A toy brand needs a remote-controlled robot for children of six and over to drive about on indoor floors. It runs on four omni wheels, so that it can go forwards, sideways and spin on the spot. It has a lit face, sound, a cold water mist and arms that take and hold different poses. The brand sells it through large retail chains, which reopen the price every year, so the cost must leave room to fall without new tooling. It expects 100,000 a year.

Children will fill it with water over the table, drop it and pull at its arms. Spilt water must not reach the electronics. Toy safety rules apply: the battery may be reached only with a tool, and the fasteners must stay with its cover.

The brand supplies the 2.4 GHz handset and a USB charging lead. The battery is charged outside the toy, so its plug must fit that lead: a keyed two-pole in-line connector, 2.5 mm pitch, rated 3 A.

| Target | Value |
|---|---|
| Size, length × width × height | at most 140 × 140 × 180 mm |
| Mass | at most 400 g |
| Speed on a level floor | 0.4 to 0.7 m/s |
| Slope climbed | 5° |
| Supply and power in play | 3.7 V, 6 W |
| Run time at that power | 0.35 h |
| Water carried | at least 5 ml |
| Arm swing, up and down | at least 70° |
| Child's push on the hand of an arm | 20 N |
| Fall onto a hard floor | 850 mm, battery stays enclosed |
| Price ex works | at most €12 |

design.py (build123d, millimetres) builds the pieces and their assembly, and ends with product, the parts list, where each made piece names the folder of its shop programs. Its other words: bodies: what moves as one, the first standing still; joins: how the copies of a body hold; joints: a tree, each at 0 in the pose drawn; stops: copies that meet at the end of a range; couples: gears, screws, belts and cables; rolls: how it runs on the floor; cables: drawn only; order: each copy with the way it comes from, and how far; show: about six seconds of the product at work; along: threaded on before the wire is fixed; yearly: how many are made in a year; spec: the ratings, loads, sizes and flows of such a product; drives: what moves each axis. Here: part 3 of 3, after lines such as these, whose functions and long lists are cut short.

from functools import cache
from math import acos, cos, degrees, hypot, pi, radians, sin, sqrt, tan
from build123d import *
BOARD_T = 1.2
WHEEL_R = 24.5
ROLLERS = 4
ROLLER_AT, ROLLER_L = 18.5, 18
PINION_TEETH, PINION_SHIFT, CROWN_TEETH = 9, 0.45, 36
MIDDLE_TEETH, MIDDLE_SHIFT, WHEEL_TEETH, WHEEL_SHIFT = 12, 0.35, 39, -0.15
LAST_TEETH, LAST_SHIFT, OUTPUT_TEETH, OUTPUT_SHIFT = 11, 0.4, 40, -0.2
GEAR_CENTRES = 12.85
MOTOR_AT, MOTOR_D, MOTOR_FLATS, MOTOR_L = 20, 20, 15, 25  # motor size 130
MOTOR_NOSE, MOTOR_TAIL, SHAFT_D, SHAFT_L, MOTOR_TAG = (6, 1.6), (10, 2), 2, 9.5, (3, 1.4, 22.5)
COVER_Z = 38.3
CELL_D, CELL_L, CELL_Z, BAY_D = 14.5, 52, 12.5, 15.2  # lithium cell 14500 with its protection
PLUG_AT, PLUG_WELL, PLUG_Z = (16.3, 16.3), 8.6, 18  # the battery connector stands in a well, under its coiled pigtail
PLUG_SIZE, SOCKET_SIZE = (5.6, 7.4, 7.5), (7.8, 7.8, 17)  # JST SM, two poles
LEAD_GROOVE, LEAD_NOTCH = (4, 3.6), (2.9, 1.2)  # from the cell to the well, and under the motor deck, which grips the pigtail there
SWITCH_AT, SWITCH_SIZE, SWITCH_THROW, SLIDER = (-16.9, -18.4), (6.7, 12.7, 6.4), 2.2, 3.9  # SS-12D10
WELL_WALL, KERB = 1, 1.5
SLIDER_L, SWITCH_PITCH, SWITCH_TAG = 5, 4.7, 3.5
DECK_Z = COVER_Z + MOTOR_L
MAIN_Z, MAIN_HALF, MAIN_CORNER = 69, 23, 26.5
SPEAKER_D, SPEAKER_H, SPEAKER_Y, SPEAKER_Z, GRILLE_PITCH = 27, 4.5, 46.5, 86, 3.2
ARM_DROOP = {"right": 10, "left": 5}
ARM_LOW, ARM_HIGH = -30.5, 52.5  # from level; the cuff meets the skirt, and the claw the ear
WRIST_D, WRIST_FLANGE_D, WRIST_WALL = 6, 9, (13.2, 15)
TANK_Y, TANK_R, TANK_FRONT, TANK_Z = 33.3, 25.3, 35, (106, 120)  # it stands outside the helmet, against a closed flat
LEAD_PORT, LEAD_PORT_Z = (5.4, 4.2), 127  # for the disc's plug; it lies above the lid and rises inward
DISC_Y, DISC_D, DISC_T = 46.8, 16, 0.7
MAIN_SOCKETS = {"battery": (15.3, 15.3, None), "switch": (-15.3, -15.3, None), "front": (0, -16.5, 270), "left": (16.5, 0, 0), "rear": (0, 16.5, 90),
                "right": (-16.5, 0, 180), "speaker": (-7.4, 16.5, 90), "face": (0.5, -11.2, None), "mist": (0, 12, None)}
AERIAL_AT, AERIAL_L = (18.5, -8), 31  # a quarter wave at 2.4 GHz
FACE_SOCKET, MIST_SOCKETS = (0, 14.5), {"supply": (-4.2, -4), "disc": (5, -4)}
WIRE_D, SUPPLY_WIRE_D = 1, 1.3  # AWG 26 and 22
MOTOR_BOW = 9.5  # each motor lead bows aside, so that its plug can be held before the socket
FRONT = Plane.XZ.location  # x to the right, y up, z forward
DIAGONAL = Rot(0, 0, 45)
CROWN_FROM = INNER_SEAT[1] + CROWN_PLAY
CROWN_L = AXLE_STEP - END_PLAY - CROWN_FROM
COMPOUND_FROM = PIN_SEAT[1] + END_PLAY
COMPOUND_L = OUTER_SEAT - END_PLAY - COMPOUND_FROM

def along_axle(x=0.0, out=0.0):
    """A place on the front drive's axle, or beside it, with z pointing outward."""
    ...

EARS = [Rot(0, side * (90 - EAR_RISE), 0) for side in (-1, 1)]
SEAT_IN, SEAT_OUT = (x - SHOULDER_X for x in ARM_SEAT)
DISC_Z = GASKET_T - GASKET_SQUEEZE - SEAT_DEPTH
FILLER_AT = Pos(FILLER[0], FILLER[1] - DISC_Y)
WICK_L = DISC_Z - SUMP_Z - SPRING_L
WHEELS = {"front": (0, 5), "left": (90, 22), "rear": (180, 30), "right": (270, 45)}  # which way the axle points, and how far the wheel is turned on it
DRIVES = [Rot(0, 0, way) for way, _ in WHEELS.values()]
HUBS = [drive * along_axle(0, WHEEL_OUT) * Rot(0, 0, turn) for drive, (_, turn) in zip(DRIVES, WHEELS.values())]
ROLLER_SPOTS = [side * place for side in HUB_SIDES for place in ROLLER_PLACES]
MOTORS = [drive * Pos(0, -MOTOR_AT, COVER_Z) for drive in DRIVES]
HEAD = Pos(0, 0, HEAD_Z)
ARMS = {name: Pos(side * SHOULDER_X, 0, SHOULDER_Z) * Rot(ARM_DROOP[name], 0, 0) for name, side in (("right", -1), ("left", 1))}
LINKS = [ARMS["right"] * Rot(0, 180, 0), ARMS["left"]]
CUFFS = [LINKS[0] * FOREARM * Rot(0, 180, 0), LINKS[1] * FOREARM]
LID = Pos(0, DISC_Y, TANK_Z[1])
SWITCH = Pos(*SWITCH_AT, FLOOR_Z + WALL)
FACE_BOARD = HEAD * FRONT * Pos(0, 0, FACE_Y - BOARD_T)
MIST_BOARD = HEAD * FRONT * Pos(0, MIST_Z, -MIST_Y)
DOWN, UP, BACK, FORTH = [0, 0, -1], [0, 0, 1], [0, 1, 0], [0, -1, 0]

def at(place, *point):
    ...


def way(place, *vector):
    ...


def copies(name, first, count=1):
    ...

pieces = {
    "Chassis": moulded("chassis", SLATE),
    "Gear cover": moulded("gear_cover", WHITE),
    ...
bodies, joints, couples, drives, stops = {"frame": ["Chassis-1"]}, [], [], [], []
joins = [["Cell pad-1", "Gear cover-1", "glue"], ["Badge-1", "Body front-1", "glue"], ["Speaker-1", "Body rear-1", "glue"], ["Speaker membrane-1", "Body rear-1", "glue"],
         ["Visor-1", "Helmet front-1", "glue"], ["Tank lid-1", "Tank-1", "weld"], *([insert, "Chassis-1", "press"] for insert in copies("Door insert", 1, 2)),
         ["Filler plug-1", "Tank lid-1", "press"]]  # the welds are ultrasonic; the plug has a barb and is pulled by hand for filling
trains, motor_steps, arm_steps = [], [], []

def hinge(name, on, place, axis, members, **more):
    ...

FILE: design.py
def put(what, towards=None, travel=30, **more):
    return {"put": [what] if isinstance(what, str) else what, **({"from": towards, "travel": travel} if towards else {}), **more}


# The motor gives 1.08 mN m at its driver's limit (0.5 A) and 0.4 running (0.25 A); the greased train passes 70% of it
for n, (name, drive, hub) in enumerate(zip(WHEELS, DRIVES, HUBS), 1):
    wheel, out, inward = f"{name} wheel", way(hub), way(hub, *DOWN)
    hinge(wheel, "frame", hub, out, [f"Axle-{n}", f"Output gear-{n}", f"Hub centre-{n}", *copies("Hub side", 2 * n - 1, 2)])
    hinge(f"{name} compound", "frame", drive * along_axle(GEAR_CENTRES, COMPOUND_FROM + COMPOUND_L / 2), out, [f"Compound gear-{n}"])
    hinge(f"{name} crown", "frame", drive * along_axle(0, CROWN_FROM + CROWN_L / 2), out, [f"Crown gear-{n}"])
    hinge(f"{name} rotor", "frame", MOTORS[n - 1], UP, [f"Motor rotor-{n}", f"Pinion-{n}"])
    couples += [{"follows": f"{name} compound", "drive": wheel, "ratio": -OUTPUT_TEETH / LAST_TEETH, "between": [f"Compound gear-{n}", f"Output gear-{n}"]},
                {"follows": f"{name} crown", "drive": f"{name} compound", "ratio": -WHEEL_TEETH / MIDDLE_TEETH, "between": [f"Crown gear-{n}", f"Compound gear-{n}"]},
                {"follows": f"{name} rotor", "drive": f"{name} crown", "ratio": CROWN_TEETH / PINION_TEETH, "between": [f"Pinion-{n}", f"Crown gear-{n}"]}]
    drives.append({"joint": wheel, "by": [f"Motor-{n}", f"Motor rotor-{n}"], "rated": 0.013, "peak": 0.035, "speed": 1260})
    joins += [[f"Output gear-{n}", f"Axle-{n}", "press"], [f"Hub centre-{n}", f"Axle-{n}", "press"], [f"Pinion-{n}", f"Motor rotor-{n}", "press"],
              *([side, f"Hub centre-{n}", "weld"] for side in copies("Hub side", 2 * n - 1, 2))]
    motor_steps += [{"group": f"{name} motor", "steps": [put([f"Motor-{n}", f"Motor rotor-{n}"]), put(f"Pinion-{n}", DOWN, 15)]}, put(f"@{name} motor", UP, 45)]
    steps = [put(f"Hub centre-{n}")]
    for row, towards in ((2 * n - 1, out), (2 * n, inward)):
        for k in range(ROLLERS * row - 3, ROLLERS * row + 1):
            place = ROLLER_SPOTS[k - 1]
            hinge(f"roller {k}", wheel, place, way(place), [f"Roller-{k}", f"Roller core-{k}"])
            joins.append([f"Roller-{k}", f"Roller core-{k}", "press"])
            steps += [{"group": f"roller {k}", "steps": [put(f"Roller core-{k}"), put(f"Roller-{k}", way(place), 25)]}, put(f"@roller {k}", towards, 15)]
        steps.append(put(f"Hub side-{row}", towards, 15))
    # The wheel is pressed on while the axle stands on a steel anvil, before it is laid in its seats
    axle_steps = [put(f"Axle-{n}"), put(f"Output gear-{n}", inward), {"group": wheel, "steps": steps}, put(f"@{wheel}", out), put(f"Crown gear-{n}", inward)]
    trains += [{"group": f"{name} axle", "steps": axle_steps}, put(f"@{name} axle", UP, 30),
               {"group": f"{name} countershaft", "steps": [put(f"Compound gear-{n}"), put(f"Gear pin-{n}", inward)]}, put(f"@{name} countershaft", UP, 30)]

for n, (name, cuff) in enumerate(zip(ARMS, CUFFS), 1):
    arm, link_place = f"{name} shoulder", LINKS[n - 1]
    ends = [round(ARM_DROOP[name] + end, 1) for end in (ARM_LOW, ARM_HIGH)]
    hinge(arm, "frame", link_place * Pos(SEAT_OUT, 0), [-1, 0, 0], [f"{piece}-{n}" for piece in ("Arm link", "Shoulder", "Friction ring", "Cuff upper", "Cuff lower", "Cuff screw")],
          range=ends, holds_by=[f"Friction ring-{n}", "Body front-1"])
    hinge(f"{name} wrist", arm, cuff * Pos(0, -WRIST_WALL[1]), way(cuff, *FORTH), [f"Claw-{n}", f"Friction ring-{n + 2}"], holds_by=[f"Friction ring-{n + 2}", f"Cuff upper-{n}"])
    stops += [{"joint": arm, "at": end, "between": pair} for end, pair in zip(ends, ([f"Cuff lower-{n}", "Body front-1"], [f"Claw-{n}", f"Ear-{n}"]))]
    inboard = way(link_place, -1, 0, 0)
    arm_steps += [{"group": f"{name} arm", "steps": [put(f"Arm link-{n}"), put(f"Shoulder-{n}", inboard), put(f"Friction ring-{n}", inboard, 15), put(f"Cuff upper-{n}", way(cuff), 20),
                                                    {"group": f"{name} claw", "steps": [put(f"Claw-{n}"), put(f"Friction ring-{n + 2}", way(cuff, *BACK), 15)]},
                                                    put(f"@{name} claw", way(cuff, *DOWN)), put(f"Cuff lower-{n}", way(cuff, *DOWN), 20), put(f"Cuff screw-{n}", way(cuff, *DOWN), 25)]},
                  put(f"@{name} arm", turn={"at": at(link_place), "axis": [-1, 0, 0], "angle": ARM_DROOP[name] + 40}, path=[[0, 5.8, 0], [-30 * inboard[0], 0, 0]])]

bodies["switch"] = ["Switch slider-1"]
joints.append({"name": "switch", "type": "slide", "on": "frame", "moves": "switch", "at": at(SWITCH), "axis": BACK, "range": [0, SWITCH_THROW], "holds_by": ["Switch slider-1", "Switch-1"]})
stops += [{"joint": "switch", "at": end, "between": ["Switch slider-1", "Switch-1"]} for end in (0, SWITCH_THROW)]


def lead(finish, d, *stations):
    """A lead through stations (place, point, direction)."""
    return {"d": d, "finish": f"{finish} rubber", "through": [["frame", at(place, *point), way(place, *direction)] for place, point, direction in stations]}


def cores(*colours):
    """The cores of a harness, each with its place across the plug."""
    return [(1.5 * (k - (len(colours) - 1) / 2), colour) for k, colour in enumerate(colours)]


def coil(place, r, rise, start, end):
    """Stations of a service loop about a place's z, a quarter turn apart from angle start to end."""
    hand = 1 if end > start else -1
    climb = rise / (r * radians(abs(end - start)))
    return [(place * Rot(0, 0, angle), (r, 0, rise * (angle - start) / (end - start)), (0, hand, climb)) for angle in range(start, end + hand, 90 * hand)]


# Supply: the cell gives VBAT, 3.7 V, 1.6 A in play and 2.9 A at most: four motors at their limit 2, atomiser 0.55, speaker 0.2, LEDs and logic 0.1.
#   It reaches the main board by the battery connector and J1, and passes the resettable fuse F1; the switch on J2 cuts it ahead of everything.
#   J1 is a two-way JST XH and J2 a three-way one with its middle way empty, so that their plugs can't be swapped
#   Connector, J1, J2, switch and their leads bear 3 A. U6 makes +3V0, 60 mA, for the controller U1 and the receiver U2 with its aerial.
# Motors, 0.25 A running: front on J3 and right on J6 from H-bridge U3, left on J4 and rear on J5 from U4; a pair of leads each. A shunt in each bridge holds it to 0.5 A,
#   starting, reversing or stalled. U1 reads their mean, cuts the motors when it has shown a stall for a second, and stops all half a second after the signal is lost. There are no brakes or encoders.
# Speaker, 0.2 A: from sound chip U5 by J7 and a pair of leads. Face LEDs, 40 mA: VBAT and four group lines from U1, by J8 and a five-core harness.
# Atomiser, 0.55 A: VBAT, ground and U1's 110 kHz by J9 and a three-core harness to the mist board, whose transistor and tapped coil put 56 V peak to peak on the disc, 64 V with a full cell, by a pair of leads.
#   These are plugged while the helmet is open, and hang in a drip loop that also lets the disc be lifted out. Outside the helmet they run under the retainer's hood.
#   The black lead, from the disc's wet steel plate, goes to ground, and the red one to the coil.
# The speaker's leads and both harnesses lie in service loops, and are plugged with the body lifted by BODY_LIFT.
# To charge, the cell is slid out; the connector follows on its pigtail until it is clear of the chassis, is parted by hand, and the cell's plug goes to the USB charging lead.
SOCKET_Z, UPRIGHT_SOCKET, SUPPLY_SOCKET, BODY_LIFT = MAIN_Z + BOARD_T + 2.5, 4.5, 9.8, 80
WELL, PORT = Pos(*PLUG_AT), Pos(0, TANK_FRONT, LEAD_PORT_Z)
cables = []
for colour, pole in (("red", -1), ("black", 1)):
    tag, across, socket_top = MOTOR_AT + MOTOR_FLATS / 2 + 0.8, pole * 1.25, PLUG_Z + PLUG_SIZE[2] + SOCKET_SIZE[2]
    cables += [lead(colour, WIRE_D, (drive, (pole * MOTOR_TAG[0], -tag, COVER_Z + MOTOR_TAG[2]), (pole, 0, 0)), (drive, (pole * MOTOR_BOW, -tag, SOCKET_Z - 6), UP),
                    (drive, (pole * 5, -tag, SOCKET_Z - 1), (-pole, 0, 0.3)), (drive, (pole, -MAIN_HALF, SOCKET_Z), BACK)) for drive in DRIVES]
    supply_plug = lambda name, aside: (Pos(*MAIN_SOCKETS[name][:2], MAIN_Z + BOARD_T + SUPPLY_SOCKET) * DIAGONAL, (0, -aside, 0), DOWN)
    disc_x, disc_y = MIST_SOCKETS["disc"][0] - pole * 0.75, MIST_SOCKETS["disc"][1]
    cables += [
        lead(colour, SUPPLY_WIRE_D, (DIAGONAL, (CELL_D / 2 - 0.1, -pole * 0.8, CELL_Z + 0.9), (1, 0, 0)), (DIAGONAL, (hypot(*PLUG_AT) - 5.5, -pole * 0.8, CELL_Z + 0.6), (1, 0, 0)),
             (WELL, (across, 0, PLUG_Z), UP)),
        lead(colour, SUPPLY_WIRE_D, (WELL, (across, 0, socket_top), UP), *coil(WELL * Pos(0, 0, socket_top + 4 + pole * 0.7), 3.6, 13, -180, 1080),
             (WELL, (pole * 0.7, PLUG_WELL / 2 + 1, DECK_Z - LEAD_NOTCH[1] / 2), BACK), (WELL, (pole * 0.7, 10.5, MAIN_Z), UP), (WELL, (pole * 0.7, 9.5, SOCKET_Z + 7), UP), supply_plug("battery", across)),
        lead("red", SUPPLY_WIRE_D, (SWITCH, (0, -SWITCH_PITCH * (1 + pole) / 2, SWITCH_SIZE[2] + SWITCH_TAG), UP), (Pos(*SWITCH_AT), (across, -SWITCH_PITCH / 2, COVER_Z + KERB), UP),
             (Pos(*SWITCH_AT), (across, -8.4, MAIN_Z), UP), (Pos(*SWITCH_AT), (across, -7.4, SOCKET_Z + 7), UP), supply_plug("switch", 2 * across)),
        lead(colour, WIRE_D, (Pos(), (MAIN_SOCKETS["speaker"][0], SPEAKER_Y - 2.6, SPEAKER_Z - 5.5 + pole), FORTH), *coil(Pos(0, 40 + pole * 0.5, SPEAKER_Z - 4) * FRONT, 10, 5, -90, 360),
             (Pos(), (0, 31, SOCKET_Z + 9 + pole * 0.6), (-1, 0, -0.5)), (Pos(), (MAIN_SOCKETS["speaker"][0] - pole, MAIN_HALF, SOCKET_Z), FORTH)),
        lead(colour, 0.7, (LID, (-pole * 0.7, 2.2 - DISC_D / 2, DISC_Z + DISC_T), UP), (PORT, (-pole * 0.7, 0, -1), FORTH), (PORT, (-pole * 0.7, -5, -1), FORTH), (PORT, (-pole * 0.7, -9, -12), DOWN),
             (PORT, (disc_x - 3, -17, -20), FORTH), (MIST_BOARD, (disc_x, disc_y - 7, UPRIGHT_SOCKET + BOARD_T + 8), BACK), (MIST_BOARD, (disc_x, disc_y, UPRIGHT_SOCKET + BOARD_T), DOWN)),
    ]
MAIN_TOP = Pos(0, 0, MAIN_Z + BOARD_T + UPRIGHT_SOCKET)
cables += [
    *(lead(colour, 0.8, (MAIN_TOP, (MAIN_SOCKETS["face"][0] + x, MAIN_SOCKETS["face"][1], 0), UP), *coil(HEAD * Pos(12, -3, 0.6 * x - 18), 8, 28, -90, 900),
           (FACE_BOARD, (x, FACE_SOCKET[1], -UPRIGHT_SOCKET), UP))
      for x, colour in cores("red", "white", "yellow", "green", "blue")),
    *(lead(colour, 0.8, (MAIN_TOP, (MAIN_SOCKETS["mist"][0] + x, MAIN_SOCKETS["mist"][1], 0), UP), *coil(HEAD * Pos(-13, 2, 0.6 * x - 18), 8, 26, 90, 1080),
           (MIST_BOARD, (MIST_SOCKETS["supply"][0] + x, MIST_SOCKETS["supply"][1], BOARD_T + UPRIGHT_SOCKET), DOWN)) for x, colour in cores("red", "black", "yellow")),
    lead("grey", 0.8, (Pos(*AERIAL_AT), (0, 0, MAIN_Z + BOARD_T), UP), (Pos(*AERIAL_AT), (0, 0, MAIN_Z + BOARD_T + AERIAL_L), UP)),
]

order = [
    put("Chassis-1"), put(copies("Door insert", 1, 2), UP, 15), *trains, put("Gear cover-1", UP, 40), put(copies("Cover screw", 1, 4), UP), *motor_steps,
    put(["Switch-1", "Switch slider-1"], UP, 40), put("Battery connector-1", UP, 50), put("Motor deck-1", UP, 55), put("Main board-1", UP, 15), put(copies("Deck screw", 1, 2), UP),
    {"group": "body", "steps": [
        put("Body front-1"), put("Badge-1", FORTH, 20), *arm_steps,
        {"group": "head", "steps": [
            put("Helmet front-1"), put("Visor-1", BACK, 45), put("Face lens-1", BACK, 45), put("Baffle-1", BACK, 45), put("Face board-1", BACK), put(copies("Face screw", 1, 2), BACK, 35),
            {"group": "back of head", "steps": [
                put("Helmet rear-1"), put("Mist board-1", FORTH, 40), put(copies("Mist board screw", 1, 2), FORTH, 45),
                {"group": "tank", "steps": [put("Tank-1"), put("Tank lid-1", UP)]}, put("@tank", BACK, 20), put(copies("Tank screw", 1, 2), FORTH, 55),
                put("Wick spring-1", UP), put("Wick-1", UP), put("Gasket-1", UP, 15), put("Atomiser disc-1", UP, 15), put("Gasket-2", UP, 15),
                put("Retainer-1", UP, 15), put(copies("Retainer screw", 1, 2), UP, 15), put("Filler plug-1", UP, 15)]},
            put("@back of head", BACK), put(copies("Helmet screw", 1, 2), BACK, 60), put("Crest-1", UP, 15), put("Crest screw-1", DOWN, 75),
            *(put(f"Ear-{n}", way(place), 20) for n, place in enumerate(EARS, 1)), put(copies("Ear screw", 1, 2), BACK, 45)]},
        put("@head", BACK, 60),
        {"group": "back", "steps": [put("Body rear-1"), put("Speaker membrane-1", FORTH, 70), put("Speaker-1", FORTH, 70)]},
        put("@back", BACK, 60), put(copies("Body screw", 1, 4), BACK, 70)]},
    put("@body", UP, BODY_LIFT), put(copies("Corner screw", 1, 4), DOWN),
    put("Cell pad-1", DOWN, 65), put("Cell-1", DOWN, 65),
    {"group": "door", "steps": [put("Battery door-1"), put(copies("Door screw", 1, 2), DOWN, 15), put(copies("Door clip", 1, 2), [-1, 0, 0], 8)]}, put("@door", DOWN, 20),
]

# Rolling forward, the front and rear wheels coast on their lowest rollers
TRAVEL = 150
floor_rollers = [min(range(8 * n, 8 * n + 8), key=lambda k: ROLLER_SPOTS[k].position.Z) for n in (0, 2)]
coasting = {f"roller {k + 1}": round(degrees(TRAVEL / (WHEEL_R - ROLLER_AT))) * round(way(ROLLER_SPOTS[k])[0]) for k in floor_rollers}

product = {
    "name": "Stunt spray robot on four omni wheels",
    "yearly": 100000,
    "pieces": pieces,
    "bodies": bodies,
    "joins": joins,
    "joints": joints,
    "stops": stops,
    "couples": couples,
    "drives": drives,
    "rolls": {"along": FORTH, "wheels": [["left wheel", *copies("Roller", 9, 8)], ["right wheel", *copies("Roller", 25, 8)]]},
    "cables": cables,
    "order": order,
    "show": [
        {"light": True, "seconds": 0.5},
        {"move": {"right shoulder": 45, "left shoulder": 40, "right wrist": 90, "left wrist": -90}, "seconds": 1},
        {"move": {"roll": TRAVEL, **coasting}, "seconds": 1},
        {"move": {"roll": 0, **dict.fromkeys(coasting, 0)}, "seconds": 1},
        {"move": {"front wheel": 360, "rear wheel": -360}, "seconds": 1.5},
        {"move": {"right shoulder": 0, "left shoulder": 0, "right wrist": 0, "left wrist": 0}, "seconds": 1},
    ],
    "spec": {"size": [123, 123, 160], "grams": 300, "volts": 3.7, "watts": 6, "run_hours": 0.35,
             "hot": {"Atomiser disc-1": 40, "Wick-1": 25, "Wick spring-1": 25},  # the mist is cold
             # From under the wick the water rises through its fibres to the disc's mesh
             "flows": [{"of": "water", "bar": 0, "in": at(LID * FILLER_AT, 0, 0, -5), "out": at(LID, 0, 0, DISC_Z - WICK_L - 0.8)}]},
}
